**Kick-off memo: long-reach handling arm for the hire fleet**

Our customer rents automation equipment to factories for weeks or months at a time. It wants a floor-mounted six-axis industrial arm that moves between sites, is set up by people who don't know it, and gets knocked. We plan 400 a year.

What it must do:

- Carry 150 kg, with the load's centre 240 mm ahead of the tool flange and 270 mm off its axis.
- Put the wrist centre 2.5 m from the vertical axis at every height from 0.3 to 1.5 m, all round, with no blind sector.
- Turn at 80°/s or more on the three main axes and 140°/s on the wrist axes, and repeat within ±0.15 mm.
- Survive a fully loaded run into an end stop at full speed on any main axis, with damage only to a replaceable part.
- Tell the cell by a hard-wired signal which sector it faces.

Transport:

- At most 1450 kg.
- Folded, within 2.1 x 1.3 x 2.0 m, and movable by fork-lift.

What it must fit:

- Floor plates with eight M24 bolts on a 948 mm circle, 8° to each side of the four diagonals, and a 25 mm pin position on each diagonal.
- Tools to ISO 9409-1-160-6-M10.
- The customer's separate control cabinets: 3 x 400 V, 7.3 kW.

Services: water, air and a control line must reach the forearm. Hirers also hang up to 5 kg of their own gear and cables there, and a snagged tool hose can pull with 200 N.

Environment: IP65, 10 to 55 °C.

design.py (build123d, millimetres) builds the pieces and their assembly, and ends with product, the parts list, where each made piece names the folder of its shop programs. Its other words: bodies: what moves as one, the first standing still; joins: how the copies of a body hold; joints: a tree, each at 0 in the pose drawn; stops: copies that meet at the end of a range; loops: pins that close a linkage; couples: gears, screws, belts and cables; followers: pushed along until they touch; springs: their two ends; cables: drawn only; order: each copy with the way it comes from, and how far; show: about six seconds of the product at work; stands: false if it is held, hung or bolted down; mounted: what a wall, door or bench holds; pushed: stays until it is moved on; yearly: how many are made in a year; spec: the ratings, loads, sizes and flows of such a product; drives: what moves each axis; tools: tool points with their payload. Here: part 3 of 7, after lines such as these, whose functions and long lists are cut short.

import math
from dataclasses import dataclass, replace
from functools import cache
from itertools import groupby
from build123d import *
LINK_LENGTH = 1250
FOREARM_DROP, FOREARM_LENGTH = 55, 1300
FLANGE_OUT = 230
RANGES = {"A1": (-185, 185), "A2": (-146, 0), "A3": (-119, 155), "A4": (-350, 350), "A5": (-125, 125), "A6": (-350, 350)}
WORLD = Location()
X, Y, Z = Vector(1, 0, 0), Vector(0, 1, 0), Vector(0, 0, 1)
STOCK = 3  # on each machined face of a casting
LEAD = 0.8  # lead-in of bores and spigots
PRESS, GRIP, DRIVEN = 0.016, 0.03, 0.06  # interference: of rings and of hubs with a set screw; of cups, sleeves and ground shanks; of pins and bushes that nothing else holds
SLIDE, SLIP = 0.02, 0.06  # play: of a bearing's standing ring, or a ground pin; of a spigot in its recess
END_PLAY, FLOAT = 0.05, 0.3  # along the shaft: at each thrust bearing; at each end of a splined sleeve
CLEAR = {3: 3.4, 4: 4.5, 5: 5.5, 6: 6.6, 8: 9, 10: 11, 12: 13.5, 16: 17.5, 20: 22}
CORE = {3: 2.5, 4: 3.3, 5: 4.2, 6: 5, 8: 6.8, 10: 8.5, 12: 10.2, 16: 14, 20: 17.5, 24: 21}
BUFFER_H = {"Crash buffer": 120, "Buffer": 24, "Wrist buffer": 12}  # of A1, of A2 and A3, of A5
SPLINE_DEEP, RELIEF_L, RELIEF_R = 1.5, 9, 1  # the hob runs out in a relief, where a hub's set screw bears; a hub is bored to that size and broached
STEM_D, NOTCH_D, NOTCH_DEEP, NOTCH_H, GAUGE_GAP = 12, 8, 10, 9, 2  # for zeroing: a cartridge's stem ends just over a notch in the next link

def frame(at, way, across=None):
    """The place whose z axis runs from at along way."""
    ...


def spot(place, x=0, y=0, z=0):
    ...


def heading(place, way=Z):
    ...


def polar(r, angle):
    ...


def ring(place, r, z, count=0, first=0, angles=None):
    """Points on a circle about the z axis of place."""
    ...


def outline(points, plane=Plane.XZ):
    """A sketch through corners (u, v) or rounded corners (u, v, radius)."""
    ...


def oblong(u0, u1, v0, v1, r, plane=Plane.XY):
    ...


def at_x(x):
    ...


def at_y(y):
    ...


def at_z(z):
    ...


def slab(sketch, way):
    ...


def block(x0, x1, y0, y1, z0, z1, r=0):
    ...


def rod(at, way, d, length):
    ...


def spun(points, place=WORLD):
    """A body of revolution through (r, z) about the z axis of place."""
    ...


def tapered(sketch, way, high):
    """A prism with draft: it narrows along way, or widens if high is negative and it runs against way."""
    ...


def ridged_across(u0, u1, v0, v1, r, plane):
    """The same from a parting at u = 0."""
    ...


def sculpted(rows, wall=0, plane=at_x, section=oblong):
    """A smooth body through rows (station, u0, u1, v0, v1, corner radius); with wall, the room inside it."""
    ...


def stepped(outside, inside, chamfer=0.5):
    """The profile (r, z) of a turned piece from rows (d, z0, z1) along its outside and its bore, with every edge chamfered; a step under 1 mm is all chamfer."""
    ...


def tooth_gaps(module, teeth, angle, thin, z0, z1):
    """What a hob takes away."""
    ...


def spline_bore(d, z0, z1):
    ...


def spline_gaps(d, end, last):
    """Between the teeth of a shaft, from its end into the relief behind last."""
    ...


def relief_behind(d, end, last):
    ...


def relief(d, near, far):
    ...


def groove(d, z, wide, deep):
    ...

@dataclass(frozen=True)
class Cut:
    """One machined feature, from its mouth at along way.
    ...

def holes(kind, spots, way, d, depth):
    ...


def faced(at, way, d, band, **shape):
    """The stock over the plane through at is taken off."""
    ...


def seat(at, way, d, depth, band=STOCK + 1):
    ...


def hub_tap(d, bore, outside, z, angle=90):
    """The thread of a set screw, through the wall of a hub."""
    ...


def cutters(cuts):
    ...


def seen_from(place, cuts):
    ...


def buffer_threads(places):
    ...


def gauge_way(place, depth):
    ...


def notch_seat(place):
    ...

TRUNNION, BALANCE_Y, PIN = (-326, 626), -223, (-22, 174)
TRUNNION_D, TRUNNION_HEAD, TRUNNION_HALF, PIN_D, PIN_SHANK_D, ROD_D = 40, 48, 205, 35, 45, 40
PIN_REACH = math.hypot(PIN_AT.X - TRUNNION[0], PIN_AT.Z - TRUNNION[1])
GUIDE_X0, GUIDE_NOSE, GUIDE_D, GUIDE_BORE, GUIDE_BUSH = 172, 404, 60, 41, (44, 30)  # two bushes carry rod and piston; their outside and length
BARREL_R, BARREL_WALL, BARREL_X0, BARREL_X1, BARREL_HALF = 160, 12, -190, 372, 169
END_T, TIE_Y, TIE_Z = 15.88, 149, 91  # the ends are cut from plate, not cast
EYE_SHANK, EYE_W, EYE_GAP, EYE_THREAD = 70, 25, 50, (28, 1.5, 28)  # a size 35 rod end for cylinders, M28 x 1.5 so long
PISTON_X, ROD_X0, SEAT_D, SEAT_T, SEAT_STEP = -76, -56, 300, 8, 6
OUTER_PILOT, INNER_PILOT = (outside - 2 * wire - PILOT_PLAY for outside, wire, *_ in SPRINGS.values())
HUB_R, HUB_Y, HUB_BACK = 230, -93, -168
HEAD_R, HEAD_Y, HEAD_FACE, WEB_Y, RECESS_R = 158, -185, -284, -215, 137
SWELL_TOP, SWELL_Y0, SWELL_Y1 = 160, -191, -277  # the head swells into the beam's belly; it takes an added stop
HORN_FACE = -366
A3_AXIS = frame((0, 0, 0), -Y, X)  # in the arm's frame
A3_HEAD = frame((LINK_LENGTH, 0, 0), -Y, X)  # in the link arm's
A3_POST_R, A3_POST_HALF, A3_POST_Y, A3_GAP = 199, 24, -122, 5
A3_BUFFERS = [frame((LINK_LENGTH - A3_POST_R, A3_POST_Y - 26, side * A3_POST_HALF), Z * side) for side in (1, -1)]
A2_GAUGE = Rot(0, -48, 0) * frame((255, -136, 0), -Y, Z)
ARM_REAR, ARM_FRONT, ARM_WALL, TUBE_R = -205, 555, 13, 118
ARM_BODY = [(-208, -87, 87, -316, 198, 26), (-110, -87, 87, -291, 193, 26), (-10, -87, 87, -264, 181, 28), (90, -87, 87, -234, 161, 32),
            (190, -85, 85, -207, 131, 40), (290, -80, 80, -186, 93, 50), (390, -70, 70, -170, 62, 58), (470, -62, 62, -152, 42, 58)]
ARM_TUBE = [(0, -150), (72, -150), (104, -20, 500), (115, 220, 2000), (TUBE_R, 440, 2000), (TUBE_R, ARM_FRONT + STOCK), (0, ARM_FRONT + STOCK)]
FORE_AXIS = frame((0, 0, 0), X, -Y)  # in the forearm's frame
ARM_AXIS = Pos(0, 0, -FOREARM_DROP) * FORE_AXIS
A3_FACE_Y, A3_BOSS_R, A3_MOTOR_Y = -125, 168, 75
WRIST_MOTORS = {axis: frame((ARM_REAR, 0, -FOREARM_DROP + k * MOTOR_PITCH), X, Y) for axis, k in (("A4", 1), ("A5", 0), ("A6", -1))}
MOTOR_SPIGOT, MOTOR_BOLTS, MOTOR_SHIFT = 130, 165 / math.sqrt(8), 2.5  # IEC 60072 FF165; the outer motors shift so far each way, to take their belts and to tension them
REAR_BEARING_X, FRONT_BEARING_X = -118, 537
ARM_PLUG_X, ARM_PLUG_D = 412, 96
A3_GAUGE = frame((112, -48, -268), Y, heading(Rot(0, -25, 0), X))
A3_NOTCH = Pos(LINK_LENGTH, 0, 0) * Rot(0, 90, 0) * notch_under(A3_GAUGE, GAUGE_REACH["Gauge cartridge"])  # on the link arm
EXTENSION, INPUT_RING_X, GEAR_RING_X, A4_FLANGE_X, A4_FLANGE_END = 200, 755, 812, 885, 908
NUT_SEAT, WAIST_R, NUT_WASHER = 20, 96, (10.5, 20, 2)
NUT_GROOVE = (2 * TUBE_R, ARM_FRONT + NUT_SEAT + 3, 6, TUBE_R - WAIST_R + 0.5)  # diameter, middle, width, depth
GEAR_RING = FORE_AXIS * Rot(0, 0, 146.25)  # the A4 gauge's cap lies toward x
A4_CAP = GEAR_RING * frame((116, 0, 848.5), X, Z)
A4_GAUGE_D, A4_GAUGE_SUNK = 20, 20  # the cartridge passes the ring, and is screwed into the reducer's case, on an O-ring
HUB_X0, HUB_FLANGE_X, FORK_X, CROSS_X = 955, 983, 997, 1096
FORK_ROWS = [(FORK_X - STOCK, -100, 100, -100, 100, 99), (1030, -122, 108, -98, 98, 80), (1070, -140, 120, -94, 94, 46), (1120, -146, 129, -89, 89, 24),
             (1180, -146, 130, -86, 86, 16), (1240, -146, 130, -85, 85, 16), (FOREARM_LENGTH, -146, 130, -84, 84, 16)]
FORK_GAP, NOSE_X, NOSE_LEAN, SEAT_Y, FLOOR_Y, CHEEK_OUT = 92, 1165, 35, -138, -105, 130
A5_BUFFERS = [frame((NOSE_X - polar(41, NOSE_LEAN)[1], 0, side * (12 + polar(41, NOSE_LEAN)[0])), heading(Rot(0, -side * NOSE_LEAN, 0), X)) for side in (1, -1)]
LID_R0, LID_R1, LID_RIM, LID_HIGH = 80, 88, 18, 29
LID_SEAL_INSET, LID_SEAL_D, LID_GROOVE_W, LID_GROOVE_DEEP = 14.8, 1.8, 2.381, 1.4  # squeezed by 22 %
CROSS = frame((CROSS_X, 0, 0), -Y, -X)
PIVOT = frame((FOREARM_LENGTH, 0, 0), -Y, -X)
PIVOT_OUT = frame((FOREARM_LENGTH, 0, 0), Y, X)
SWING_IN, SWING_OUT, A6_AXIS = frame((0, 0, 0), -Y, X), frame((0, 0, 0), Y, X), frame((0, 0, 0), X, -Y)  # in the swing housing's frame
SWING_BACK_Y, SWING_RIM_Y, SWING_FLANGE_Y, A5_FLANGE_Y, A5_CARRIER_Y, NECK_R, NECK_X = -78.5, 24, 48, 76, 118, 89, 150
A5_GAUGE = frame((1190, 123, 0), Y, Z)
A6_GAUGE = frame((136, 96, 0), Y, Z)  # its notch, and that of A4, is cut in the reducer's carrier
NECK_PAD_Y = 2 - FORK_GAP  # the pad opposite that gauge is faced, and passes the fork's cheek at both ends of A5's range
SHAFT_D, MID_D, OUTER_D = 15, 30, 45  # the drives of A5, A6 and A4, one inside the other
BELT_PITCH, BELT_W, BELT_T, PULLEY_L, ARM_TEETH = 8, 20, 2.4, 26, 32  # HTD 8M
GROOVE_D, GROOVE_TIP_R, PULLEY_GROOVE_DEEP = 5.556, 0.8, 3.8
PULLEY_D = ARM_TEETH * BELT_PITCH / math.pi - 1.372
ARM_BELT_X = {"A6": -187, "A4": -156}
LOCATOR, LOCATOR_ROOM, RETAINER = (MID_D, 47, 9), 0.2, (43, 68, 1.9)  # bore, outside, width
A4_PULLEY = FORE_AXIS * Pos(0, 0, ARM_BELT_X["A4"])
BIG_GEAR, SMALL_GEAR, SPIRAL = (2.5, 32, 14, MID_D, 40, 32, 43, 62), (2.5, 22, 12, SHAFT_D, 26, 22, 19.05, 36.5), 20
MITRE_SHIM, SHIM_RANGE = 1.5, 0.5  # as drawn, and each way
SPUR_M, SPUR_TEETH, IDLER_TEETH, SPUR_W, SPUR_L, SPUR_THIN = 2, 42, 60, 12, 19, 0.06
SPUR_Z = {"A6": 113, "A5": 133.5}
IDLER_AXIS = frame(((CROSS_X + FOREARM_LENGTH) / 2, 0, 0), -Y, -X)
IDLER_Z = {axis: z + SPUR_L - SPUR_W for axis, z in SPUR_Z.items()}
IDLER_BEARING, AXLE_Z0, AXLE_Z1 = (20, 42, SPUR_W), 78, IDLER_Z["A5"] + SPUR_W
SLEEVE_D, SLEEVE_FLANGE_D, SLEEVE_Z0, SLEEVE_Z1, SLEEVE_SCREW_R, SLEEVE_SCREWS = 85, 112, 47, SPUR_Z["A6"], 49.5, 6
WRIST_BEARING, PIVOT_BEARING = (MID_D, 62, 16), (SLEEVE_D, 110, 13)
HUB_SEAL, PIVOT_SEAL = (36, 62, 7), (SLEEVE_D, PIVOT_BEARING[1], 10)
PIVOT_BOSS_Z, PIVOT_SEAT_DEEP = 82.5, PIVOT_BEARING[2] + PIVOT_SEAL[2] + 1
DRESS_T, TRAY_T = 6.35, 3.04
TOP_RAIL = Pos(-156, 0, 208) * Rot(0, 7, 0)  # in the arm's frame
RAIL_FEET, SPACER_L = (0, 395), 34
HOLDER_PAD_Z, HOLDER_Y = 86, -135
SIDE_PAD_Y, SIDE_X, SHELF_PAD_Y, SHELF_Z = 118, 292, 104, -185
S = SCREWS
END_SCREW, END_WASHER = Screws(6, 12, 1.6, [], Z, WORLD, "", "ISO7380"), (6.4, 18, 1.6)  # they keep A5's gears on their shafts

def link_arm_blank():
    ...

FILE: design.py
def link_arm_cuts():
    pin, head = Vector(PIN[0], HORN_FACE, PIN[1]), Vector(LINK_LENGTH, HEAD_Y, 0)
    return [faced((0, HUB_Y, 0), -Y, 2 * HUB_R + 8, 46), seat((0, HUB_Y, 0), -Y, 390, 23), *S["A2 case screw"].threads(),
            faced(head, -Y, 2 * HEAD_R + 8, 162), seat(head, -Y, 292, 4, 146), *S["A3 inner cluster screw"].holes_from_behind(), *S["A3 outer cluster screw"].holes_from_behind(),
            *S["A3 inner cluster screw"].sinks(STOCK + 1), *S["A3 outer cluster screw"].sinks(STOCK + 1),
            Cut("face", pin - Y * 16, Y, 63, 26, 32), Cut("bore", pin + Y * 10, Y, PIN_SHANK_D, BALANCE_Y - EYE_GAP / 2 - HORN_FACE - 9), Cut("drill", pin + Y * 10, Y, PIN_SHANK_D - 0.5, 161),
            Cut("drill", pin + Y * 171, Y, PIN_D, 15), Cut("tap", Vector(PIN[0], -148, PIN[1]), -Y, 12, 36),
            gauge_way(A2_GAUGE, 33), *S["A2 gauge screw"].threads(), notch_seat(A3_NOTCH), *holes("tap", [spot(A3_HEAD * Rot(0, 0, 53), 168, y, -SWELL_Y1) for y in (-10, 10)], Y, 6, 12),
            *seen_from(A3_AXIS.inverse(), S["Cam strip screw"].threads()), *[c for name in ("Link plug screw", "Link clamp screw", "Link earth screw", "Shoulder holder screw", "Elbow clamp screw") for c in S[name].threads()], *buffer_threads(A3_BUFFERS)]


def make_link_arm():
    with BuildPart() as link:
        add(link_arm_blank())
        add(cutters(link_arm_cuts()), mode=Mode.SUBTRACT)
    return link.part


ARM_FEET = [Vector(ARM_REAR - 22, y, z) for y in (-62, 62) for z in (172, -288)]  # the casting stands on them while its front is cut; then they are milled off


def scoop(wall):
    """The hollow in the arm's side, under A3; with wall, its bulge inside."""
    r = 33 + wall
    return spun([(0, -r), (r, -r, r), (r, 70 + r, r), (0, 70 + r)], frame((-22, -114, -150), -Z))


def a3_lug(limit, side):
    """The lug that A3's buffer meets 1.5 degrees past that end of the range; it stands clear of the reducer."""
    face = A3_POST_HALF + BUFFER_H["Buffer"] + A3_GAP - 2  # at its root
    nose = [(110, face), (A3_POST_R + 25, face, 4), (A3_POST_R + 8, face + 38, 20)]
    root, tip = (tapered(outline([(r, side * v, *corner) for r, v, *corner in nose + back], at_y(-60)), -Y, -60 - y)
                 for back, y in (([(110, face + 74)], A3_FACE_Y), ([(160, face + 56, 6), (110, face + 25)], A3_POST_Y - 52)))
    lug = root + (tip - rod((0, A3_FACE_Y, 0), -Y, 2 * A3_BOSS_R + 12, 60))
    return lug.rotate(Axis.Y, -180 - limit)

@cache
def arm_blank():
    inner_tube = [(0, -120), (60, -120), (91, -18, 500), (102, 220, 2000), (TUBE_R - ARM_WALL, 440, 2000), (TUBE_R - ARM_WALL, 500), (92, 522, 10), (44, 522, 8), (44, 530), (31, 530), (31, 570), (0, 570)]
    with BuildPart() as room:
        add(sculpted(ARM_BODY, ARM_WALL, section=ridged_across) & block(ARM_REAR + 17, 440, -200, 200, -400, 400))
        add(spun(inner_tube, ARM_AXIS))
        add([sculpted([(48, -124, 120, -122, 122, 44), (132, -132, 200, -132, 132, 60)], plane=at_y), spun([(138, 58), (A3_BOSS_R, 58), (A3_BOSS_R, 130), (138, 130)], A3_AXIS),
             block(REAR_BEARING_X, REAR_BEARING_X + 18, -100, 100, -FOREARM_DROP - 50, -FOREARM_DROP + 50),
             rod((ARM_PLUG_X, 86, -FOREARM_DROP), Y, ARM_PLUG_D + 20, 40), scoop(ARM_WALL)], mode=Mode.SUBTRACT)
    with BuildPart() as arm:
        add(sculpted(ARM_BODY, section=ridged_across) - scoop(0))
        add(spun(ARM_TUBE, ARM_AXIS))
        add(spun([(0, 60), (A3_BOSS_R + 1.5, 60), (A3_BOSS_R, STOCK - A3_FACE_Y), (0, STOCK - A3_FACE_Y)], A3_AXIS))
        add(slab(outline([(60, -215), (58, -308, 5), (140, -290, 120), (205, -190), (130, -190)], at_y(-84)), Y * 36))  # lug of the A3 gauge
        add(slab(outline([(ARM_REAR + 2, -10), (ARM_REAR - 22, -95, 20), (ARM_REAR + 2, -165)], at_y(-86.5)), Y * 5.5))  # lip beside the A5 motor
        add([rod(p, X, 24, 24) for p in ARM_FEET] + [a3_lug(limit, side) for limit, side in zip(RANGES["A3"], (-1, 1))])
        # pads of the hose package
        add([block(x - 24, x + 24, -50, 50, -deep, -low, 22).moved(TOP_RAIL) for x, deep, low in zip(RAIL_FEET, (24, 72), (0, SPACER_L))])
        add(block(332, 372, -40, 40, 50, HOLDER_PAD_Z, 18))
        add([spun([(0, 0), (16, 0), (18, 70), (0, 70)], frame(p - Y * DRESS_T, -Y)) for p in S["Side bracket screw"].spots] + [tapered(oblong(-84, 58, -176, -144, 15, at_y(SHELF_PAD_Y)), Y, 70 - SHELF_PAD_Y)])
        add(room.part, mode=Mode.SUBTRACT)
        add(sculpted([(A3_MOTOR_Y + STOCK, -110, 112, -110, 110, 30), (130, -118, 172, -118, 118, 50)], plane=at_y), mode=Mode.SUBTRACT)
        add([rod((0, 90, 0), -Y, 174, 60), rod((0, -50, 0), -Y, 276, 90), rod((ARM_PLUG_X, 70, -FOREARM_DROP), Y, ARM_PLUG_D - 6, 60),
             rod(spot(ARM_AXIS, 0, 0, REAR_BEARING_X - 10), X, 62, 40), *[rod(spot(m, 0, 0, -10), X, 124, 32) for m in WRIST_MOTORS.values()]], mode=Mode.SUBTRACT)
    return arm.part


def arm_cuts():
    plug = Vector(ARM_PLUG_X, 108, -FOREARM_DROP)
    return [*[Cut("face", p, X, 28, 22 - STOCK) for p in ARM_FEET], faced((ARM_REAR, 0, -FOREARM_DROP), X, 20, 80, long=140, wide=470, across=Y), seat(WRIST_MOTORS["A5"].position, X, MOTOR_SPIGOT, 18, 5),
            *[Cut("face", WRIST_MOTORS[axis].position, X, MOTOR_SPIGOT + 0.1, 18, 7, long=2 * MOTOR_SHIFT, across=Z) for axis in ARM_BELT_X], *S["Wrist motor screw"].threads(21),
            seat(spot(ARM_AXIS, 0, 0, REAR_BEARING_X), X, 68 + SLIDE, 12.5),  # the rear bearing floats
            faced(spot(ARM_AXIS, 0, 0, ARM_FRONT), -X, 2 * TUBE_R + 8, 94), seat(spot(ARM_AXIS, 0, 0, ARM_FRONT), -X, 170, 6, 56),
            seat(spot(ARM_AXIS, 0, 0, FRONT_BEARING_X + 12), -X, 68 + SLIDE, 12), *S["Extension stud"].threads(),
            faced((0, A3_FACE_Y, 0), Y, 2 * A3_BOSS_R + 8, 36), seat((0, A3_FACE_Y, 0), Y, 286, 52, 6), *S["A3 case screw"].threads(),
            faced((0, A3_MOTOR_Y, 0), -Y, 24, 60, long=176, wide=176, across=X), seat((0, A3_MOTOR_Y, 0), -Y, 180, 6), *S["A3 motor screw"].threads(),
            Cut("face", plug + Y * 12, -Y, ARM_PLUG_D + 10, 12, 10), seat(plug, -Y, ARM_PLUG_D, 12), gauge_way(A3_GAUGE, 37),
            *S["Rail spacer screw"].threads(32), *[c for name in ("A3 gauge screw", "Top rail screw", "Holder bracket screw", "Side bracket screw", "Shelf screw") for c in S[name].threads()]]


def make_arm():
    with BuildPart() as arm:
        add(arm_blank())
        add(cutters(arm_cuts()), mode=Mode.SUBTRACT)
    return arm.part


@cache
def extension_blank():
    x0, x1 = ARM_FRONT, ARM_FRONT + EXTENSION
    with BuildPart() as extension:
        revolve(outline([(72, x0 - 8), (88, x0 - 8), (88, x0 - STOCK), (TUBE_R, x0 - STOCK), (TUBE_R, x0 + NUT_SEAT + STOCK), (WAIST_R, x0 + NUT_SEAT + STOCK), (WAIST_R, x0 + 42, 30), (TUBE_R, x0 + 104, 300),
                         (TUBE_R, x1 + STOCK), (94, x1 + STOCK), (94, x1 - 38), (103, x1 - 54), (102, x0 + 106), (78, x0 + 44)]), Axis.Z)
    return extension.part


EXTENSION_SPIGOT, EXTENSION_SEAT = (170 - SLIP, 5), (196, 6)  # diameter and length


def extension_cuts():
    return [*seen_from(ARM_AXIS, [Cut("drill", p - X * 33, X, 11, 21) for p in S["Extension stud"].spots]), *seen_from(FORE_AXIS, S["Wrist ring screw"].threads())]


def make_extension():
    (d, high), x0, x1 = EXTENSION_SPIGOT, ARM_FRONT, ARM_FRONT + EXTENSION
    with BuildPart() as extension:
        add(extension_blank())
        revolve(outline([(0, x0 - high), (d / 2 - LEAD, x0 - high), (d / 2, x0 - high + LEAD), (d / 2, x0), (150, x0), (150, x1), (0, x1)]), Axis.Z, mode=Mode.INTERSECT)
        add([seat((0, 0, x1), -Z, *EXTENSION_SEAT).solid(), groove(*NUT_GROOVE)], mode=Mode.SUBTRACT)
        add(cutters(extension_cuts()), mode=Mode.SUBTRACT)
    return extension.part


def lid_outline(y, inset=0):
    """The rim of the long gear cover: two arcs and their tangents."""
    x0, r0, r1 = CROSS_X + 4, LID_R0 - inset, LID_R1 - inset
    lean = math.degrees(math.acos((r0 - r1) / (FOREARM_LENGTH - x0)))
    rim = lambda x, r, a: Vector(x + polar(r, a)[0], y, polar(r, a)[1])
    rear, front = [rim(x0, r0, a) for a in (lean, 180, -lean)], [rim(FOREARM_LENGTH, r1, a) for a in (-lean, 0, lean)]
    return Face(Wire([Edge.make_three_point_arc(*rear), Edge.make_line(rear[2], front[0]), Edge.make_three_point_arc(*front), Edge.make_line(front[2], rear[0])]))


def fork_gap(inset=0):
    """The room in which the swing housing turns; the nose between the cheeks is cut back for its neck."""
    back = NOSE_X - inset - 110 * math.tan(math.radians(NOSE_LEAN))
    nose = [(back, -122), (NOSE_X - inset, -12, 20), (NOSE_X - inset, 12, 20), (back, 122), (1500, 122), (1500, -122)]
    return slab(outline(nose, at_y(-FORK_GAP - inset)), Y * 2 * (FORK_GAP + inset))


@cache
def fork_blank():
    with BuildPart() as fork:
        add(sculpted(FORK_ROWS))
        add(block(900, 1500, -200, SEAT_Y + 12, -200, 200), mode=Mode.SUBTRACT)
        extrude(lid_outline(SEAT_Y - STOCK), -SEAT_Y + STOCK - 60, dir=Y)
        add(spun([(0, 80), (101, 80), (101, CHEEK_OUT + STOCK, 7), (0, CHEEK_OUT + STOCK)], PIVOT_OUT))
        add(slab(oblong(1006, 1040, -30, 42, 10, at_y(-90)), -Y * 34))  # pad of the oil plug
        add(fork_gap(), mode=Mode.SUBTRACT)
        add([rod(spot(PIVOT, 0, 0, PIVOT_BOSS_Z), -Y, 128, 12), rod(spot(IDLER_AXIS, 0, 0, AXLE_Z0 - 8), -Y, 36, 24)])
        # the chamber of the mitre gears and the pocket of the spur gears
        add((sculpted(FORK_ROWS, 20) & block(FORK_X + 26, 1170, -84, 100, -100, 100)) - fork_gap(16) - rod(spot(CROSS, 0, 0, 52), -Y, 116, 70)
            - [rod(p.position, -heading(p), 24, 26) for p in A5_BUFFERS], mode=Mode.SUBTRACT)
        extrude(lid_outline(FLOOR_Y - STOCK, LID_RIM), 50, dir=-Y, mode=Mode.SUBTRACT)
        add([rod((FORK_X - 10, 0, 0), X, 84, 60), rod(spot(CROSS, 0, 0, 30), -Y, SLEEVE_D - 2 * STOCK, 90), rod(spot(PIVOT, 0, 0, 80), -Y, SLEEVE_D - 2 * STOCK, 40), rod(spot(PIVOT_OUT, 0, 0, 80), Y, 134, 60),
             rod(spot(PIVOT_OUT, 0, 0, A5_CARRIER_Y + STOCK), Y, 172, 30), block(-36, 36, -17, 17, 0, 20, 10).moved(A5_GAUGE)], mode=Mode.SUBTRACT)
    return fork.part


# Oil is filled and drained through two plugs in the swing housing, and through one in the fork and one in its cover.
FORK_PLUG = Cut("tap", Vector(1015, -124, 30), heading(Rot(0, 0, -9), Y), 10, 14)
SWING_PLUGS = [replace(hub_tap(10, 140, 165, -20, a), depth=14).seen_from(SWING_OUT.inverse()) for a in (150, 210)]


def oil_way(plug, depth):
    return replace(plug, kind="drill", d=CORE[plug.d], depth=depth)


OIL_PASSAGE = Cut("drill", spot(CROSS, SLEEVE_SCREW_R, 0, -FLOOR_Y), Y, CLEAR[6], 55)  # from the mitre gears to the spur gears


def fork_cuts():
    floor = -FLOOR_Y
    return [faced((FORK_X, 0, 0), X, 208, 66), seat((FORK_X, 0, 0), X, 90, 28), *S["Fork screw"].threads(),
            faced((1204, SEAT_Y, 0), Y, 184, 36, long=200, across=X), *S["Gear cover screw"].threads(),
            faced(spot(CROSS, 0, 0, floor), Y, SLEEVE_FLANGE_D + 2, 20), faced(spot(PIVOT, 0, 0, floor), Y, 124, 25), faced(spot(IDLER_AXIS, 0, 0, floor), Y, 80, 40, long=180, across=X),
            seat(spot(CROSS, 0, 0, floor), Y, SLEEVE_D, 54), seat(spot(PIVOT, 0, 0, floor), Y, SLEEVE_D, floor - PIVOT_BOSS_Z + 1), *S["Sleeve screw"].threads(),
            Cut("ream", spot(IDLER_AXIS, 0, 0, floor), Y, IDLER_BEARING[0], floor - AXLE_Z0 + 0.5), OIL_PASSAGE,
            faced((FOREARM_LENGTH, CHEEK_OUT, 0), -Y, 212, 24), Cut("face", spot(PIVOT_OUT, 0, 0, CHEEK_OUT), -Y, 178, CHEEK_OUT - A5_CARRIER_Y, 26), seat(spot(PIVOT_OUT, 0, 0, A5_CARRIER_Y), -Y, 140, 27),
            *S["Cheek flange screw"].threads(), gauge_way(A5_GAUGE, 32), *S["A5 gauge screw"].threads(), *buffer_threads(A5_BUFFERS), oil_way(FORK_PLUG, 76), FORK_PLUG]


def make_fork():
    with BuildPart() as fork:
        add(fork_blank())
        add(cutters(fork_cuts()), mode=Mode.SUBTRACT)
        extrude(lid_outline(SEAT_Y, LID_SEAL_INSET - LID_GROOVE_W / 2) - lid_outline(SEAT_Y, LID_SEAL_INSET + LID_GROOVE_W / 2), LID_GROOVE_DEEP, dir=Y, mode=Mode.SUBTRACT)
    return fork.part


@cache
def gear_cover_blank():
    with BuildPart() as cover:
        dome = [lid_outline(SEAT_Y - 8 - rise, 34 - inset) for inset, rise in ((34 * math.cos(a), (LID_HIGH - 8) * math.sin(a)) for a in map(math.radians, range(0, 90, 12)))]
        loft([lid_outline(SEAT_Y + STOCK, -0.2), *dome, lid_outline(SEAT_Y - LID_HIGH, 38)], ruled=True)
        loft([lid_outline(SEAT_Y + STOCK, LID_RIM), lid_outline(SEAT_Y - 21, LID_RIM + 1), lid_outline(SEAT_Y - 24, LID_RIM + 8)], ruled=True, mode=Mode.SUBTRACT)
        add(spun([(0, 0), (11, 0), (10, 10), (0, 10)], frame(S["Gear cover plug"].spots[0], Y)))
    return cover.part


def gear_cover_cuts():
    """The screws' heads lie in scallops, which open to the rim."""
    scallops = [replace(c, at=c.at + Vector(c.at.X - min(max(c.at.X, CROSS_X + 4), FOREARM_LENGTH), 0, c.at.Z).normalized() * 4) for c in S["Gear cover screw"].sinks(14, 20)]
    return [faced((1204, SEAT_Y, 0), -Y, 184, 36, long=200, across=X), *scallops, *S["Gear cover screw"].holes(),
            *S["Gear cover plug"].sinks(3, 24), *S["Gear cover plug"].threads()]


def make_gear_cover():
    with BuildPart() as cover:
        add(gear_cover_blank())
        add(cutters(gear_cover_cuts()), mode=Mode.SUBTRACT)
    return cover.part


@cache
def swing_blank():
    with BuildPart() as swing:
        add(spun([(0, SWING_BACK_Y - STOCK), (80, SWING_BACK_Y - STOCK, 10), (84, SWING_RIM_Y - 3, 8), (117, SWING_RIM_Y - 1, 3), (117, SWING_FLANGE_Y + STOCK), (0, SWING_FLANGE_Y + STOCK)], SWING_OUT))
        neck = spun([(0, 0), (72, 0), (NECK_R, 96, 80), (NECK_R, NECK_X + STOCK), (0, NECK_X + STOCK)], A6_AXIS)
        collar = slab(outline([(*polar(95, 22.5 + 45 * k), 12) for k in range(8)], at_x(112)), X * 34)
        add(neck.fuse(collar, block(-26, 26, -11, 11, -22, 0, 8).moved(A6_GAUGE), slab(oblong(120, 143, -28, 28, 5, at_y(NECK_PAD_Y - STOCK)), Y * 15))
            - rod((0, SWING_FLANGE_Y + STOCK, 0), Y, 234, 50) - rod((0, SWING_BACK_Y - STOCK, 0), -Y, 140, 20))
        # the gear chamber
        add(spun([(0, -100), *[(PIVOT_BEARING[1] / 2 - STOCK, z) for z in (-100, -48)], (62, -46, 8), (64, 100), (0, 100)], SWING_OUT), mode=Mode.SUBTRACT)
        add(spun([(0, 20), (43, 20), (43, 129), (65, 129), (65, 170), (0, 170)], A6_AXIS), mode=Mode.SUBTRACT)
    return swing.part


def swing_cuts():
    flange, back, pad = Vector(0, SWING_FLANGE_Y, 0), Vector(0, SWING_BACK_Y, 0), Vector(130, NECK_PAD_Y, 0)
    recess = seat(flange, -Y, 184, 4, 30)
    window = Cut("face", flange + X * 71 - Y * recess.depth, -Y, 20, 5, long=20, wide=12, across=X)  # opens the recess's floor where the way of A6's drive runs close under it
    return [faced(flange, -Y, 226, 52), Cut("face", flange + Y * 42, -Y, 239, 42, 12), recess, window, *S["A5 case screw"].threads(), *S["A5 back screw"].sinks(4), *S["A5 back screw"].holes(),
            Cut("face", back - Y * 12, Y, 160, 12, 32), seat(back, Y, PIVOT_BEARING[1] - GRIP, PIVOT_SEAT_DEEP), *[oil_way(plug, 24) for plug in SWING_PLUGS], *SWING_PLUGS,
            faced((NECK_X, 0, 0), -X, 2 * NECK_R + 12, 34), seat((NECK_X, 0, 0), -X, 136, 24, 27), *S["A6 case screw"].threads(), gauge_way(A6_GAUGE, 30), *S["A6 gauge screw"].threads(),
            faced(pad, Y, 32, 16, long=56, across=Z), *holes("tap", [pad + Z * z for z in (-14, 14)], Y, 6, 10)]


def make_swing_housing():
    with BuildPart() as swing:
        add(swing_blank())
        add(cutters(swing_cuts()), mode=Mode.SUBTRACT)
    return swing.part


# ================================================================ turned pieces: profiles (r, z), then their cuts

FIT30, FIT45, SEAT62 = MID_D + PRESS, OUTER_D + PRESS, WRIST_BEARING[1] + SLIDE  # a ball bearing's turning ring is pressed on; its standing ring slides in
JOURNAL15, JOURNAL30, BAR15 = SHAFT_D - 0.01, MID_D - 0.01, 15.875  # h5, for the needles
# The A5 shaft is thick between its needle bearings, which lie deep in the A6 tube, 695 apart: it would whirl at 4200 rpm, and its motor makes 3300 at most.
A5_D, A6_BORE, NEEDLE_SUNK = 17, 20, 46
NEEDLE15, NEEDLE30 = (21, 14), (37, 16)  # outside and length
THRUST_T, SHIM_T, COLLAR_L, SHOULDER_D = 4, 1.5, 8, 36
MID_BORE, OUTER_BORE = 18, 34
A4_HUB_D, A4_PULLEY_L = 64, REAR_BEARING_X - ARM_BELT_X["A4"]
GEAR_BACK, SHIM_LAND = BIG_GEAR[-1], MITRE_SHIM - SHIM_RANGE
TUBE_END, SHAFT_END, SHIM_SEAT = SMALL_GEAR[-1] + MITRE_SHIM + THRUST_T, SMALL_GEAR[-2] - END_PLAY - MITRE_SHIM, GEAR_BACK + MITRE_SHIM  # from the apex
BIG_TEETH_END, SMALL_TEETH_END = (gear[-1] + SHIM_RANGE - RELIEF_L for gear in (BIG_GEAR, SMALL_GEAR))
CROSS_TUBE, WRIST_TUBE, A6_TUBE, A4_TUBE = (TUBE_END, SPUR_Z["A6"] + SPUR_L), (704, CROSS_X - TUBE_END), (ARM_BELT_X["A6"], 614), (REAR_BEARING_X - PULLEY_L, 580)
A5_JOURNALS = (A6_TUBE[0] + NEEDLE_SUNK + 17, A6_TUBE[1] - NEEDLE_SUNK - 17)  # where they end
CROSS_BEARING_Z, HUB_BEARING_Z = (67, SLEEVE_Z1 - WRIST_BEARING[2]), (HUB_X0 + 4, 1008)  # the hub's lie on the dry side of its seal, and stand clear of the reducer
# The second bearing of each pair is pressed up to a spacer, which is faced to leave them 0.02 of end play; a spur gear or a circlip backs it.
SPACERS = {"Hub spacer": HUB_BEARING_Z, "Cross spacer": CROSS_BEARING_Z}
HUB_NOSE, A5_END, ROTOR_SPLINE, ROTOR_BORE = HUB_BEARING_Z[1] + WRIST_BEARING[2] + 1 + HUB_SEAL[2], SPUR_Z["A5"] + SPUR_L, (-44, -18), 24
SPLINES = {  # a shaft's diameter; then for each spline the shaft's end, and where the teeth end
    "A5 shaft": (SHAFT_D, (ARM_REAR + ROTOR_SPLINE[0] + FLOAT, ARM_REAR + ROTOR_SPLINE[1]), (644, 624)),
    "A6 tube": (MID_D, (A6_TUBE[0], A6_TUBE[0] + PULLEY_L - RELIEF_L), (A6_TUBE[1], 594)),
    "A4 tube": (OUTER_D, (A4_TUBE[0], A4_TUBE[0] + PULLEY_L - RELIEF_L), (A4_TUBE[1], 558)),
    "A5 wrist shaft": (SHAFT_D, (671.5, WRIST_TUBE[0] - SHIM_T - COLLAR_L - RELIEF_L), (CROSS_X - SHAFT_END, CROSS_X - SMALL_TEETH_END)),
    "A6 wrist tube": (MID_D, (WRIST_TUBE[0], 724), (WRIST_TUBE[1], CROSS_X - BIG_TEETH_END)),
    "Cross tube": (MID_D, (CROSS_TUBE[0], BIG_TEETH_END), (CROSS_TUBE[1], SPUR_Z["A6"] + RELIEF_L)),
    "Cross shaft": (SHAFT_D, (SHAFT_END, SMALL_TEETH_END), (A5_END, SPUR_Z["A5"] + RELIEF_L)),
    "Pivot shaft": (SHAFT_D, (-75, -55), (A5_END, SPUR_Z["A5"] + RELIEF_L)),
    **{f"{axis} motor pulley": (SHAFT_D, (ROTOR_SPLINE[0] + 1, ROTOR_SPLINE[1] - RELIEF_L)) for axis in ARM_BELT_X},
}
A4_INPUT_SPLINE = (738, 764)
# The extenders float on a spline at each end, and so take up what arm and wrist are out of line. The wrist enters them one after the other: A4, A6, A5.
EXTENDERS = {name: (outside, SPLINES[shaft][0], SPLINES[shaft][2][1] - RELIEF_L + FLOAT, last + RELIEF_L - FLOAT) for name, outside, shaft, last in (
    ("A5 extender", 22.225, "A5 shaft", SPLINES["A5 wrist shaft"][1][1]), ("A6 extender", 38.1, "A6 tube", SPLINES["A6 wrist tube"][1][1]), ("A4 extender", 53.975, "A4 tube", A4_INPUT_SPLINE[1]))}
HUBS = {**{name: d for name, (_, d, _, _) in EXTENDERS.items()}, "A4 tube pulley": OUTER_D, "A6 tube pulley": MID_D, "A6 spur gear": MID_D, "A5 spur gear": SHAFT_D}  # and the splines that they fit
GEAR_TEETH = {"A6 spur gear": (SPUR_TEETH, SPUR_L - SPUR_W, SPUR_L), "A5 spur gear": (SPUR_TEETH, SPUR_L - SPUR_W, SPUR_L), "Idler gear": (IDLER_TEETH, 0, SPUR_W)}  # teeth, from, to
O_RING_D, O_RINGS = 2, {"Hub": 87, "Sleeve": 82, "Gauge": STEM_D}  # cord, and bores
CLIP_GROOVE, SEAL_GROOVE = (1.6, 0.7), (2.5, 1.5)  # width and depth: for a circlip DIN 471; for an O-ring, squeezed by 25 %
GROOVES = {  # diameter, middle, width, depth
    "A4 output hub": [(90, FORK_X + 3.5, *SEAL_GROOVE)], "Bearing sleeve": [(SLEEVE_D, -FLOOR_Y - 7, *SEAL_GROOVE)],
    "A6 tube": [(MID_D, z, *CLIP_GROOVE) for z in (ARM_BELT_X["A4"] + LOCATOR[2] + 0.8, ARM_BELT_X["A4"] - 0.8)], "A6 wrist tube": [(MID_D, HUB_BEARING_Z[0] - 0.8, *CLIP_GROOVE)],
}
ROD_END, SEAT_X = PIN_REACH - EYE_SHANK, BARREL_X1 - SEAT_T
BELLOWS = (BARREL_X1 + END_T, ROD_END)
RELIEFS = {**{name: [relief_behind(d, *end) for end in ends] for name, (d, *ends) in SPLINES.items()}, "Piston rod": [(EYE_THREAD[0], ROD_END, ROD_END + 3 * EYE_THREAD[1])]}
PIN_Y = HORN_FACE + 5.5  # the link pin's head stays clear of its seat: the screw clamps the eye's ring between the pin's shoulder and a spacer
PIN_SPACER = (BALANCE_Y + EYE_W / 2, BALANCE_Y + EYE_GAP / 2 + 3)


def needle_bore(ends, needle, bore, sunk=0):
    """A seat at each end of a tube; if it is sunk, a wider bore leads to it."""
    (z0, z1), (d, length) = ends, needle
    seats = [(d - GRIP, z0 + sunk, z0 + sunk + length), (bore, z0 + sunk + length, z1 - sunk - length), (d - GRIP, z1 - sunk - length, z1 - sunk)]
    return [(d + 0.4, z0, z0 + sunk), *seats, (d + 0.4, z1 - sunk, z1)] if sunk else seats


def splined(name, seats, steps=(), inside=(), lands=(0, 0)):
    """A shaft with a spline at each end; between their reliefs it has those diameters, which change at steps. A land behind a relief centres a shim."""
    d, (z0, last0), (z1, last1) = SPLINES[name]
    stations = [z0, last0 + RELIEF_L + lands[0], *steps, last1 - RELIEF_L - lands[1], z1]
    return stepped(list(zip([d - SLIP, *seats, d - SLIP], stations, stations[1:])), inside)


def hub_bore(name, z0, z1):
    return [(HUBS[name] - 2 * SPLINE_DEEP, z0, z1)]


def pulley_profile(name, hub, front=(), recess=()):
    """front: the rows of a longer hub; recess: the row of a wider bore at the back."""
    outside = [(hub, 0, 1), (PULLEY_D, 1, 23), (PULLEY_D + 7, 23, 25), *(front or [(hub, 25, PULLEY_L)])]
    return stepped(outside, [*recess, *hub_bore(name, recess[0][2] if recess else 0, outside[-1][2])], RELIEF_R)


def motor_pulley_profile(axis):
    """Its end is a cone, which opens the belt."""
    z, (end, pilot) = ARM_BELT_X[axis] - ARM_REAR, ROTOR_SPLINE
    body = stepped([(SHAFT_D - SLIP, end + 1, pilot), (ROTOR_BORE + GRIP, pilot, 2), (32, 2, z + 1), (PULLEY_D + 7, z + 1, z + 3), (PULLEY_D, z + 3, z + 25)], [])
    return [p for p in body if p[1] < z + 20][:-1] + [(PULLEY_D / 2, z + 25), (PULLEY_D / 2 - 5, z + 30), (0, z + 30), body[-1]]


def spur_profile(name, hub):
    return stepped([(hub, 0, SPUR_L - SPUR_W), (SPUR_M * (SPUR_TEETH + 2), SPUR_L - SPUR_W, SPUR_L)], hub_bore(name, 0, SPUR_L), RELIEF_R)


def between_bearings(z0, starts, z1):
    """A bore for two wrist bearings, with a shoulder between them."""
    shoulder = (starts[0] + WRIST_BEARING[2], starts[1])
    return [(SEAT62, z0, shoulder[0]), (54, *shoulder), (SEAT62, shoulder[1], z1)]


# all that lies inside arm, wrist and counterbalance
PROFILES = {
    "A5 shaft": splined("A5 shaft", (JOURNAL15, A5_D, JOURNAL15), A5_JOURNALS),
    "A6 tube": splined("A6 tube", (JOURNAL30, 31.75, JOURNAL30), (A4_TUBE[0] + 19, A4_TUBE[1] - 19), needle_bore(A6_TUBE, NEEDLE15, A6_BORE, NEEDLE_SUNK)),
    "A4 tube": splined("A4 tube", (FIT45, 47.625, FIT45), (REAR_BEARING_X + 12, FRONT_BEARING_X), needle_bore(A4_TUBE, NEEDLE30, OUTER_BORE)),
    **{name: stepped([(d, z0, z1)], hub_bore(name, z0, z1), 1) for name, (d, _, z0, z1) in EXTENDERS.items()},
    "A5 wrist shaft": splined("A5 wrist shaft", (JOURNAL15, BAR15, JOURNAL15), (720, 1038)),
    "A6 wrist tube": splined("A6 wrist tube", (MID_D - SLIP / 2, FIT30, SHOULDER_D), (HUB_X0, HUB_BEARING_Z[1] + WRIST_BEARING[2]), needle_bore(WRIST_TUBE, NEEDLE15, MID_BORE), (0, SHIM_LAND)),
    "Cross tube": splined("Cross tube", (SHOULDER_D, FIT30), CROSS_BEARING_Z[:1], needle_bore(CROSS_TUBE, NEEDLE15, MID_BORE), (SHIM_LAND, 0)),
    "Cross shaft": splined("Cross shaft", (JOURNAL15,)),
    "Pivot shaft": splined("Pivot shaft", (JOURNAL15,)),
    "A4 tube pulley": pulley_profile("A4 tube pulley", 70, [(A4_HUB_D, 25, A4_PULLEY_L - 1), (52, A4_PULLEY_L - 1, A4_PULLEY_L)], [(LOCATOR[1] + LOCATOR_ROOM, 0, LOCATOR[2])]),
    "A6 tube pulley": pulley_profile("A6 tube pulley", 44),
    "A4 motor pulley": motor_pulley_profile("A4"),
    "A6 motor pulley": motor_pulley_profile("A6"),
    "A6 spur gear": spur_profile("A6 spur gear", 40),
    "A5 spur gear": spur_profile("A5 spur gear", 26),
    "Idler gear": stepped([(52, -1.5, 0), (SPUR_M * (IDLER_TEETH + 2), 0, SPUR_W)], [(38, -1.5, 0), (IDLER_BEARING[1] - PRESS, 0, SPUR_W)]),
    "Idler axle": stepped([(IDLER_BEARING[0] + DRIVEN, AXLE_Z0, -FLOOR_Y), (27, -FLOOR_Y, IDLER_Z["A6"]), (IDLER_BEARING[0] - SLIDE, IDLER_Z["A6"], AXLE_Z1 - 0.2)], []),
    "Idler spacer": stepped([(25.4, IDLER_Z["A6"] + SPUR_W, IDLER_Z["A5"])], [(IDLER_BEARING[0] + SLIP, IDLER_Z["A6"] + SPUR_W, IDLER_Z["A5"])]),
    "Bearing sleeve": stepped([(SLEEVE_D - SLIDE, SLEEVE_Z0, -FLOOR_Y), (SLEEVE_FLANGE_D, -FLOOR_Y, SLEEVE_Z1)], between_bearings(SLEEVE_Z0, CROSS_BEARING_Z, SLEEVE_Z1), 1),
    **{name: stepped([(38.1, z0 + WRIST_BEARING[2], z1)], [(MID_D + 2 * SLIP, z0 + WRIST_BEARING[2], z1)]) for name, (z0, z1) in SPACERS.items()},
    "Wrist input ring": stepped([(196 - SLIP, INPUT_RING_X - 5, INPUT_RING_X), (2 * TUBE_R, INPUT_RING_X, GEAR_RING_X)], [(180, INPUT_RING_X - 5, 806), (196, 806, GEAR_RING_X)], LEAD),
    "A4 gear ring": stepped([(238, GEAR_RING_X, A4_FLANGE_X)], [(196, GEAR_RING_X, A4_FLANGE_X)], LEAD),
    "A4 output hub": stepped([(164 - SLIP, HUB_X0, HUB_FLANGE_X), (200, HUB_FLANGE_X, FORK_X), (90 - SLIP, FORK_X, 1005), (80, 1005, HUB_NOSE)], between_bearings(HUB_X0, HUB_BEARING_Z, HUB_NOSE), LEAD),
    "Cheek flange": stepped([(176, A5_CARRIER_Y, A5_CARRIER_Y + 8)], [], LEAD),
    "Round cover": [(86, CHEEK_OUT), (93, CHEEK_OUT), (93, 135), (91, 137.5), (86, 139.5), (70, 141), (0, 141), (0, 136.5), (64, 136.5), (64, 134.5), (86, 134.5)],
    "A4 gauge cap": [(0, 0), (36, 0), (36, 5), (33, 10), (28, 14.5), (19, 18), (10, 20), (0, 20)],
    # ISO 9409-1-160-6-M10, with its 100 H7 recess
    "Tool flange": stepped([(152, 197, 206), (180, 206, FLANGE_OUT)], [(116, 197, 200), (0, 200, 222), (100, 222, FLANGE_OUT)], LEAD),
    "Trunnion pin": stepped([(TRUNNION_HEAD, -3, 0), (TRUNNION_D + DRIVEN, 0, 34), (TRUNNION_D - 0.05, 34, 54)], [], 1),
    "Link pin": stepped([(62, 0, 4), (PIN_SHANK_D - SLIDE, 4, BALANCE_Y - EYE_W / 2 - PIN_Y), (PIN_D - SLIDE / 2, BALANCE_Y - EYE_W / 2 - PIN_Y, 179)], [(13, 0, 179)], 1),
    "Pin spacer": stepped([(44.45, *PIN_SPACER)], [(PIN_D + SLIP, *PIN_SPACER)]),
    "Piston": stepped([(282, PISTON_X - 20, PISTON_X), (OUTER_PILOT, PISTON_X, PISTON_X + SEAT_STEP), (INNER_PILOT, PISTON_X + SEAT_STEP, PISTON_X + 14), (64, PISTON_X + 14, ROD_X0 + 8)],
                      [(36, PISTON_X - 20, ROD_X0 - 22), (22, ROD_X0 - 22, ROD_X0), (ROD_D + SLIP, ROD_X0, ROD_X0 + 8)], 1),

    "Spring seat": stepped([(INNER_PILOT, BARREL_X1 - 22, SEAT_X - SEAT_STEP), (OUTER_PILOT, SEAT_X - SEAT_STEP, SEAT_X), (SEAT_D - 2 * SLIP, SEAT_X, BARREL_X1)], [(GUIDE_D + 2 * SLIP, BARREL_X1 - 22, BARREL_X1)], 1),
    "Piston rod": stepped([(ROD_D, ROD_X0, ROD_END), (EYE_THREAD[0], ROD_END, ROD_END + EYE_THREAD[2])], [], 1),
    "Guide sleeve": stepped([(66.675, GUIDE_X0, BARREL_X1 - 22), (GUIDE_D + DRIVEN, BARREL_X1 - 22, GUIDE_NOSE)],
                            [(GUIDE_BUSH[0], GUIDE_X0, GUIDE_X0 + GUIDE_BUSH[1]), (GUIDE_BORE, GUIDE_X0 + GUIDE_BUSH[1], GUIDE_NOSE - GUIDE_BUSH[1]), (GUIDE_BUSH[0], GUIDE_NOSE - GUIDE_BUSH[1], GUIDE_NOSE)], 1),
    "Rail spacer": stepped([(28.575, 0, SPACER_L)], [(CLEAR[12], 0, SPACER_L)]),
}
PULLEY_TEETH = {  # from where to where they are cut
    "A4 tube pulley": (0, 23), "A6 tube pulley": (0, 23), **{f"{axis} motor pulley": (x - ARM_REAR + 31, x - ARM_REAR + 3) for axis, x in ARM_BELT_X.items()},
}
FLANGE_DOWEL = Vector(50, 0, 200)  # clocks the tool flange on its reducer


def end_threads(name, *ends):
    return [Cut("tap", Vector(0, 0, end), Z * math.copysign(1, last - end), END_SCREW.d, END_SCREW.length) for k in ends for end, last in [SPLINES[name][k]]]


TURNED_CUTS = {
    "Wrist input ring": seen_from(FORE_AXIS, S["Wrist ring screw"].holes(A4_FLANGE_END - GEAR_RING_X)),
    "A4 gear ring": seen_from(GEAR_RING, [*S["Wrist ring screw"].holes(A4_FLANGE_END - A4_FLANGE_X, A4_FLANGE_X - GEAR_RING_X), Cut("drill", A4_CAP.position, -heading(A4_CAP), A4_GAUGE_D + 2, A4_GAUGE_SUNK),
                                          faced(A4_CAP.position, -heading(A4_CAP), 20, 32, long=60, wide=44, across=X)]),
    "A4 output hub": seen_from(FORE_AXIS, [*S["Hub bolt"].threads(), *S["Fork screw"].holes()]),
    "Cheek flange": seen_from(PIVOT_OUT, [*S["Cheek flange screw"].holes(), *S["A5 carrier screw"].holes(), *S["Round cover screw"].threads(9)]),
    "Round cover": seen_from(PIVOT_OUT, [*S["Round cover screw"].sinks(2, 14), *S["Round cover screw"].holes(depth=6.5)]),
    "A4 gauge cap": seen_from(A4_CAP, [*S["A4 cap screw"].sinks(4, 16), *S["A4 cap screw"].holes()]),
    "Tool flange": [*seen_from(A6_AXIS, [*S["Tool flange screw"].sinks(11, 17), *S["Tool flange screw"].holes()]),
                    *holes("tap", ring(WORLD, 80, FLANGE_OUT, 6, 30), -Z, 10, 16), Cut("ream", Vector(80, 0, FLANGE_OUT), -Z, 10, 12), Cut("ream", FLANGE_DOWEL, Z, 8, 11)],
    "Piston rod": [Cut("tap", Vector(0, 0, ROD_X0), Z, 20, 44)],
    "Trunnion pin": [Cut("tap", Vector(0, 0, -3), Z, 12, 18)],  # for a puller
    "Idler axle": [Cut("tap", Vector(0, 0, AXLE_Z1 - 0.2), -Z, 8, 20)],
    "A5 wrist shaft": end_threads("A5 wrist shaft", 2), "Cross shaft": end_threads("Cross shaft", 1, 2), "Pivot shaft": end_threads("Pivot shaft", 2),
    "A6 spur gear": [hub_tap(4, MID_D - 2 * SPLINE_DEEP, 40, RELIEF_L / 2)],
    "A6 tube pulley": [hub_tap(5, MID_D - 2 * SPLINE_DEEP, PULLEY_D, 20, 90 + 180 / ARM_TEETH)],  # in a groove
    "A4 tube pulley": [hub_tap(5, OUTER_D - 2 * SPLINE_DEEP, A4_HUB_D, A4_PULLEY_L - 5.5), *seen_from(A4_PULLEY, S["Retainer screw"].threads())],
    "Bearing sleeve": [*seen_from(CROSS, S["Sleeve screw"].holes()[:SLEEVE_SCREWS]), *holes("drill", ring(WORLD, SLEEVE_SCREW_R, SLEEVE_Z1, 2), -Z, CLEAR[6], SLEEVE_Z1 + FLOOR_Y + 1),  # oil ways
                       *holes("tap", ring(WORLD, SLEEVE_SCREW_R, SLEEVE_Z1, 2, 60), -Z, 6, SLEEVE_Z1 + FLOOR_Y)],  # to jack it out
}


def section(name):
    return outline(PROFILES[name])


def reliefs(name):
    return [relief(*place) for place in RELIEFS[name]]


def splines(name):
    d, *ends = SPLINES[name]
    return [spline_gaps(d, *end) for end in ends]


def broached(name):
    levels = [z for _, z in PROFILES[name]]
    return spline_bore(HUBS[name], min(levels) - 1, max(levels) + 1)


def gear_gaps(name):
    teeth, z0, z1 = GEAR_TEETH[name]
    return tooth_gaps(SPUR_M, teeth, 20, SPUR_THIN, z0 - 1, z1 + 1)


def grooves(name):
    return [groove(*place) for place in GROOVES[name]]


GROOVE_TIP_ANGLE = math.degrees(math.asin((GROOVE_D / 2 + GROOVE_TIP_R) / (PULLEY_D / 2 - GROOVE_TIP_R)))  # from a groove's middle to where the tip's rounding ends


def belt_grooves(name):
    """Round-bottomed grooves between rounded tips."""
    (z0, z1), root, half = PULLEY_TEETH[name], PULLEY_D / 2 - PULLEY_GROOVE_DEEP, GROOVE_D / 2
    along, across = polar(1, GROOVE_TIP_ANGLE)
    side = [(root, half, half), ((PULLEY_D / 2 - half * across) / along, half, GROOVE_TIP_R), ((PULLEY_D / 2 - (half + 1) * across) / along + 0.002, half + 1), (PULLEY_D / 2 + 2, half + 1)]
    cutter = slab(outline(side + [(r, -y, *corner) for r, y, *corner in side[::-1]], at_z(z0)), Z * (z1 - z0))
    return [cutter.rotate(Axis.Z, (k + 0.5) * 360 / ARM_TEETH) for k in range(ARM_TEETH)]


def make_a5_shaft():
    """The innermost of the three drives through the arm, splined into the middle wrist motor."""
    with BuildPart() as shaft:
        revolve(section("A5 shaft"), Axis.Z)
        add(reliefs("A5 shaft"), mode=Mode.SUBTRACT)
        add(splines("A5 shaft"), mode=Mode.SUBTRACT)
    return shaft.part


def make_a6_tube():
    """The middle drive, on needle bearings round the A5 shaft."""
    with BuildPart() as tube:
        revolve(section("A6 tube"), Axis.Z)
        add(reliefs("A6 tube"), mode=Mode.SUBTRACT)
        add(grooves("A6 tube"), mode=Mode.SUBTRACT)
        add(splines("A6 tube"), mode=Mode.SUBTRACT)
    return tube.part


def make_a4_tube():
    """The outer drive, in the arm's two ball bearings."""
    with BuildPart() as tube:
        revolve(section("A4 tube"), Axis.Z)
        add(reliefs("A4 tube"), mode=Mode.SUBTRACT)
        add(splines("A4 tube"), mode=Mode.SUBTRACT)
    return tube.part


def make_a5_extender():
    """Joins the A5 shaft to the wrist's shaft."""
    with BuildPart() as extender:
        revolve(section("A5 extender"), Axis.Z)
        add(broached("A5 extender"), mode=Mode.SUBTRACT)
    return extender.part


def make_a6_extender():
    """Joins the A6 tube to the wrist's tube."""
    with BuildPart() as extender:
        revolve(section("A6 extender"), Axis.Z)
        add(broached("A6 extender"), mode=Mode.SUBTRACT)
    return extender.part


def make_a4_extender():
    """Joins the A4 tube to the reducer's input."""
    with BuildPart() as extender:
        revolve(section("A4 extender"), Axis.Z)
        add(broached("A4 extender"), mode=Mode.SUBTRACT)
    return extender.part


def make_a5_wrist_shaft():
    """Runs through the hollow A4 reducer to the small mitre gears."""
    with BuildPart() as shaft:
        revolve(section("A5 wrist shaft"), Axis.Z)
        add(reliefs("A5 wrist shaft"), mode=Mode.SUBTRACT)
        add(splines("A5 wrist shaft"), mode=Mode.SUBTRACT)
        add(cutters(TURNED_CUTS["A5 wrist shaft"]), mode=Mode.SUBTRACT)
    return shaft.part


def make_a6_wrist_tube():
    """Runs through the hollow A4 reducer to the large mitre gears."""
    with BuildPart() as tube:
        revolve(section("A6 wrist tube"), Axis.Z)
        add(reliefs("A6 wrist tube"), mode=Mode.SUBTRACT)
        add(grooves("A6 wrist tube"), mode=Mode.SUBTRACT)
        add(splines("A6 wrist tube"), mode=Mode.SUBTRACT)
    return tube.part


def make_cross_tube():
    """Carries A6's drive between a mitre gear and a spur gear."""
    with BuildPart() as tube:
        revolve(section("Cross tube"), Axis.Z)
        add(reliefs("Cross tube"), mode=Mode.SUBTRACT)
        add(splines("Cross tube"), mode=Mode.SUBTRACT)
    return tube.part


def make_cross_shaft():
    """Carries A5's drive from its mitre gear to its spur gear."""
    with BuildPart() as shaft:
        revolve(section("Cross shaft"), Axis.Z)
        add(reliefs("Cross shaft"), mode=Mode.SUBTRACT)
        add(splines("Cross shaft"), mode=Mode.SUBTRACT)
        add(cutters(TURNED_CUTS["Cross shaft"]), mode=Mode.SUBTRACT)
    return shaft.part


def make_pivot_shaft():
    """Lies in A5, from the spur gear to the reducer on the other side."""
    with BuildPart() as shaft:
        revolve(section("Pivot shaft"), Axis.Z)
        add(reliefs("Pivot shaft"), mode=Mode.SUBTRACT)
        add(splines("Pivot shaft"), mode=Mode.SUBTRACT)
        add(cutters(TURNED_CUTS["Pivot shaft"]), mode=Mode.SUBTRACT)
    return shaft.part


def make_a4_tube_pulley():
    """Driven by the upper wrist motor."""
    with BuildPart() as pulley:
        revolve(section("A4 tube pulley"), Axis.Z)
        add(broached("A4 tube pulley"), mode=Mode.SUBTRACT)
        add(belt_grooves("A4 tube pulley"), mode=Mode.SUBTRACT)
        add(cutters(TURNED_CUTS["A4 tube pulley"]), mode=Mode.SUBTRACT)
    return pulley.part


def make_a6_tube_pulley():
    """Driven by the lower wrist motor."""
    with BuildPart() as pulley:
        revolve(section("A6 tube pulley"), Axis.Z)
        add(broached("A6 tube pulley"), mode=Mode.SUBTRACT)
        add(belt_grooves("A6 tube pulley"), mode=Mode.SUBTRACT)
        add(cutters(TURNED_CUTS["A6 tube pulley"]), mode=Mode.SUBTRACT)
    return pulley.part


def make_a4_motor_pulley():
    """Its shank is splined and pressed into the motor's hollow shaft."""
    with BuildPart() as pulley:
        revolve(section("A4 motor pulley"), Axis.Z)
        add(reliefs("A4 motor pulley"), mode=Mode.SUBTRACT)
        add(splines("A4 motor pulley"), mode=Mode.SUBTRACT)
        add(belt_grooves("A4 motor pulley"), mode=Mode.SUBTRACT)
    return pulley.part


def make_a6_motor_pulley():
    """Its shank is splined and pressed into the motor's hollow shaft."""
    with BuildPart() as pulley:
        revolve(section("A6 motor pulley"), Axis.Z)
        add(reliefs("A6 motor pulley"), mode=Mode.SUBTRACT)
        add(splines("A6 motor pulley"), mode=Mode.SUBTRACT)
        add(belt_grooves("A6 motor pulley"), mode=Mode.SUBTRACT)
    return pulley.part


def make_a6_spur_gear():
    """The inner train under the gear cover has two."""
    with BuildPart() as gear:
        revolve(section("A6 spur gear"), Axis.Z)
        add(gear_gaps("A6 spur gear"), mode=Mode.SUBTRACT)
        add(broached("A6 spur gear"), mode=Mode.SUBTRACT)
        add(cutters(TURNED_CUTS["A6 spur gear"]), mode=Mode.SUBTRACT)
    return gear.part


def make_a5_spur_gear():
    """The outer train under the gear cover has two."""
    with BuildPart() as gear:
        revolve(section("A5 spur gear"), Axis.Z)
        add(gear_gaps("A5 spur gear"), mode=Mode.SUBTRACT)
        add(broached("A5 spur gear"), mode=Mode.SUBTRACT)
    return gear.part


def make_idler_gear():
    """Runs on a ball bearing between the two spur gears of a train."""
    with BuildPart() as gear:
        revolve(section("Idler gear"), Axis.Z)
        add(gear_gaps("Idler gear"), mode=Mode.SUBTRACT)
    return gear.part


def make_idler_axle():
    """Pressed into the fork; it carries both idler gears."""
    with BuildPart() as axle:
        revolve(section("Idler axle"), Axis.Z)
        add(cutters(TURNED_CUTS["Idler axle"]), mode=Mode.SUBTRACT)
    return axle.part


def make_idler_spacer():
    """Between the bearings of the idler gears."""
    with BuildPart() as spacer:
        revolve(section("Idler spacer"), Axis.Z)
    return spacer.part


def make_bearing_sleeve():
    """Holds the two bearings of a cross tube; two screws in its flange jack it out of the fork."""
    with BuildPart() as sleeve:
        revolve(section("Bearing sleeve"), Axis.Z)
        add(grooves("Bearing sleeve"), mode=Mode.SUBTRACT)
        add(cutters(TURNED_CUTS["Bearing sleeve"]), mode=Mode.SUBTRACT)
    return sleeve.part


def make_hub_spacer():
    """Between the inner rings on the A6 wrist tube."""
    with BuildPart() as spacer:
        revolve(section("Hub spacer"), Axis.Z)
    return spacer.part


def make_cross_spacer():
    """Between the inner rings on a cross tube."""
    with BuildPart() as spacer:
        revolve(section("Cross spacer"), Axis.Z)
    return spacer.part


def make_wrist_input_ring():
    """Centres the wrist on the extension."""
    with BuildPart() as ring:
        revolve(section("Wrist input ring"), Axis.Z)
        add(cutters(TURNED_CUTS["Wrist input ring"]), mode=Mode.SUBTRACT)
    return ring.part


def make_a4_gear_ring():
    """Encloses the A4 reducer and carries the zeroing gauge's cap."""
    with BuildPart() as ring:
        revolve(section("A4 gear ring"), Axis.Z)
        add(cutters(TURNED_CUTS["A4 gear ring"]), mode=Mode.SUBTRACT)
    return ring.part


def make_a4_output_hub():
    """Joins the A4 reducer to the fork, and bears the A6 wrist tube."""
    with BuildPart() as hub:
        revolve(section("A4 output hub"), Axis.Z)
        add(grooves("A4 output hub"), mode=Mode.SUBTRACT)
        add(cutters(TURNED_CUTS["A4 output hub"]), mode=Mode.SUBTRACT)
    return hub.part


def make_cheek_flange():
    """Holds the A5 reducer's carrier in the fork."""
    with BuildPart() as flange:
        revolve(section("Cheek flange"), Axis.Z)
        add(cutters(TURNED_CUTS["Cheek flange"]), mode=Mode.SUBTRACT)
    return flange.part


def make_round_cover():
    """Closes the fork's cheek."""
    with BuildPart() as cover:
        revolve(section("Round cover"), Axis.Z)
        add(cutters(TURNED_CUTS["Round cover"]), mode=Mode.SUBTRACT)
    return cover.part


def make_a4_gauge_cap():
    """Covers the zeroing point of A4."""
    with BuildPart() as cap:
        revolve(section("A4 gauge cap"), Axis.Z)
        add(cutters(TURNED_CUTS["A4 gauge cap"]), mode=Mode.SUBTRACT)
    return cap.part


def make_tool_flange():
    """ISO 9409-1-160-6-M10."""
    with BuildPart() as flange:
        revolve(section("Tool flange"), Axis.Z)
        add(cutters(TURNED_CUTS["Tool flange"]), mode=Mode.SUBTRACT)
    return flange.part


def make_trunnion_pin():
    """The counterbalance swings on two of these."""
    with BuildPart() as pin:
        revolve(section("Trunnion pin"), Axis.Z)
        add(cutters(TURNED_CUTS["Trunnion pin"]), mode=Mode.SUBTRACT)
    return pin.part


def make_link_pin():
    """Carries the counterbalance's eye in the link arm."""
    with BuildPart() as pin:
        revolve(section("Link pin"), Axis.Z)
    return pin.part
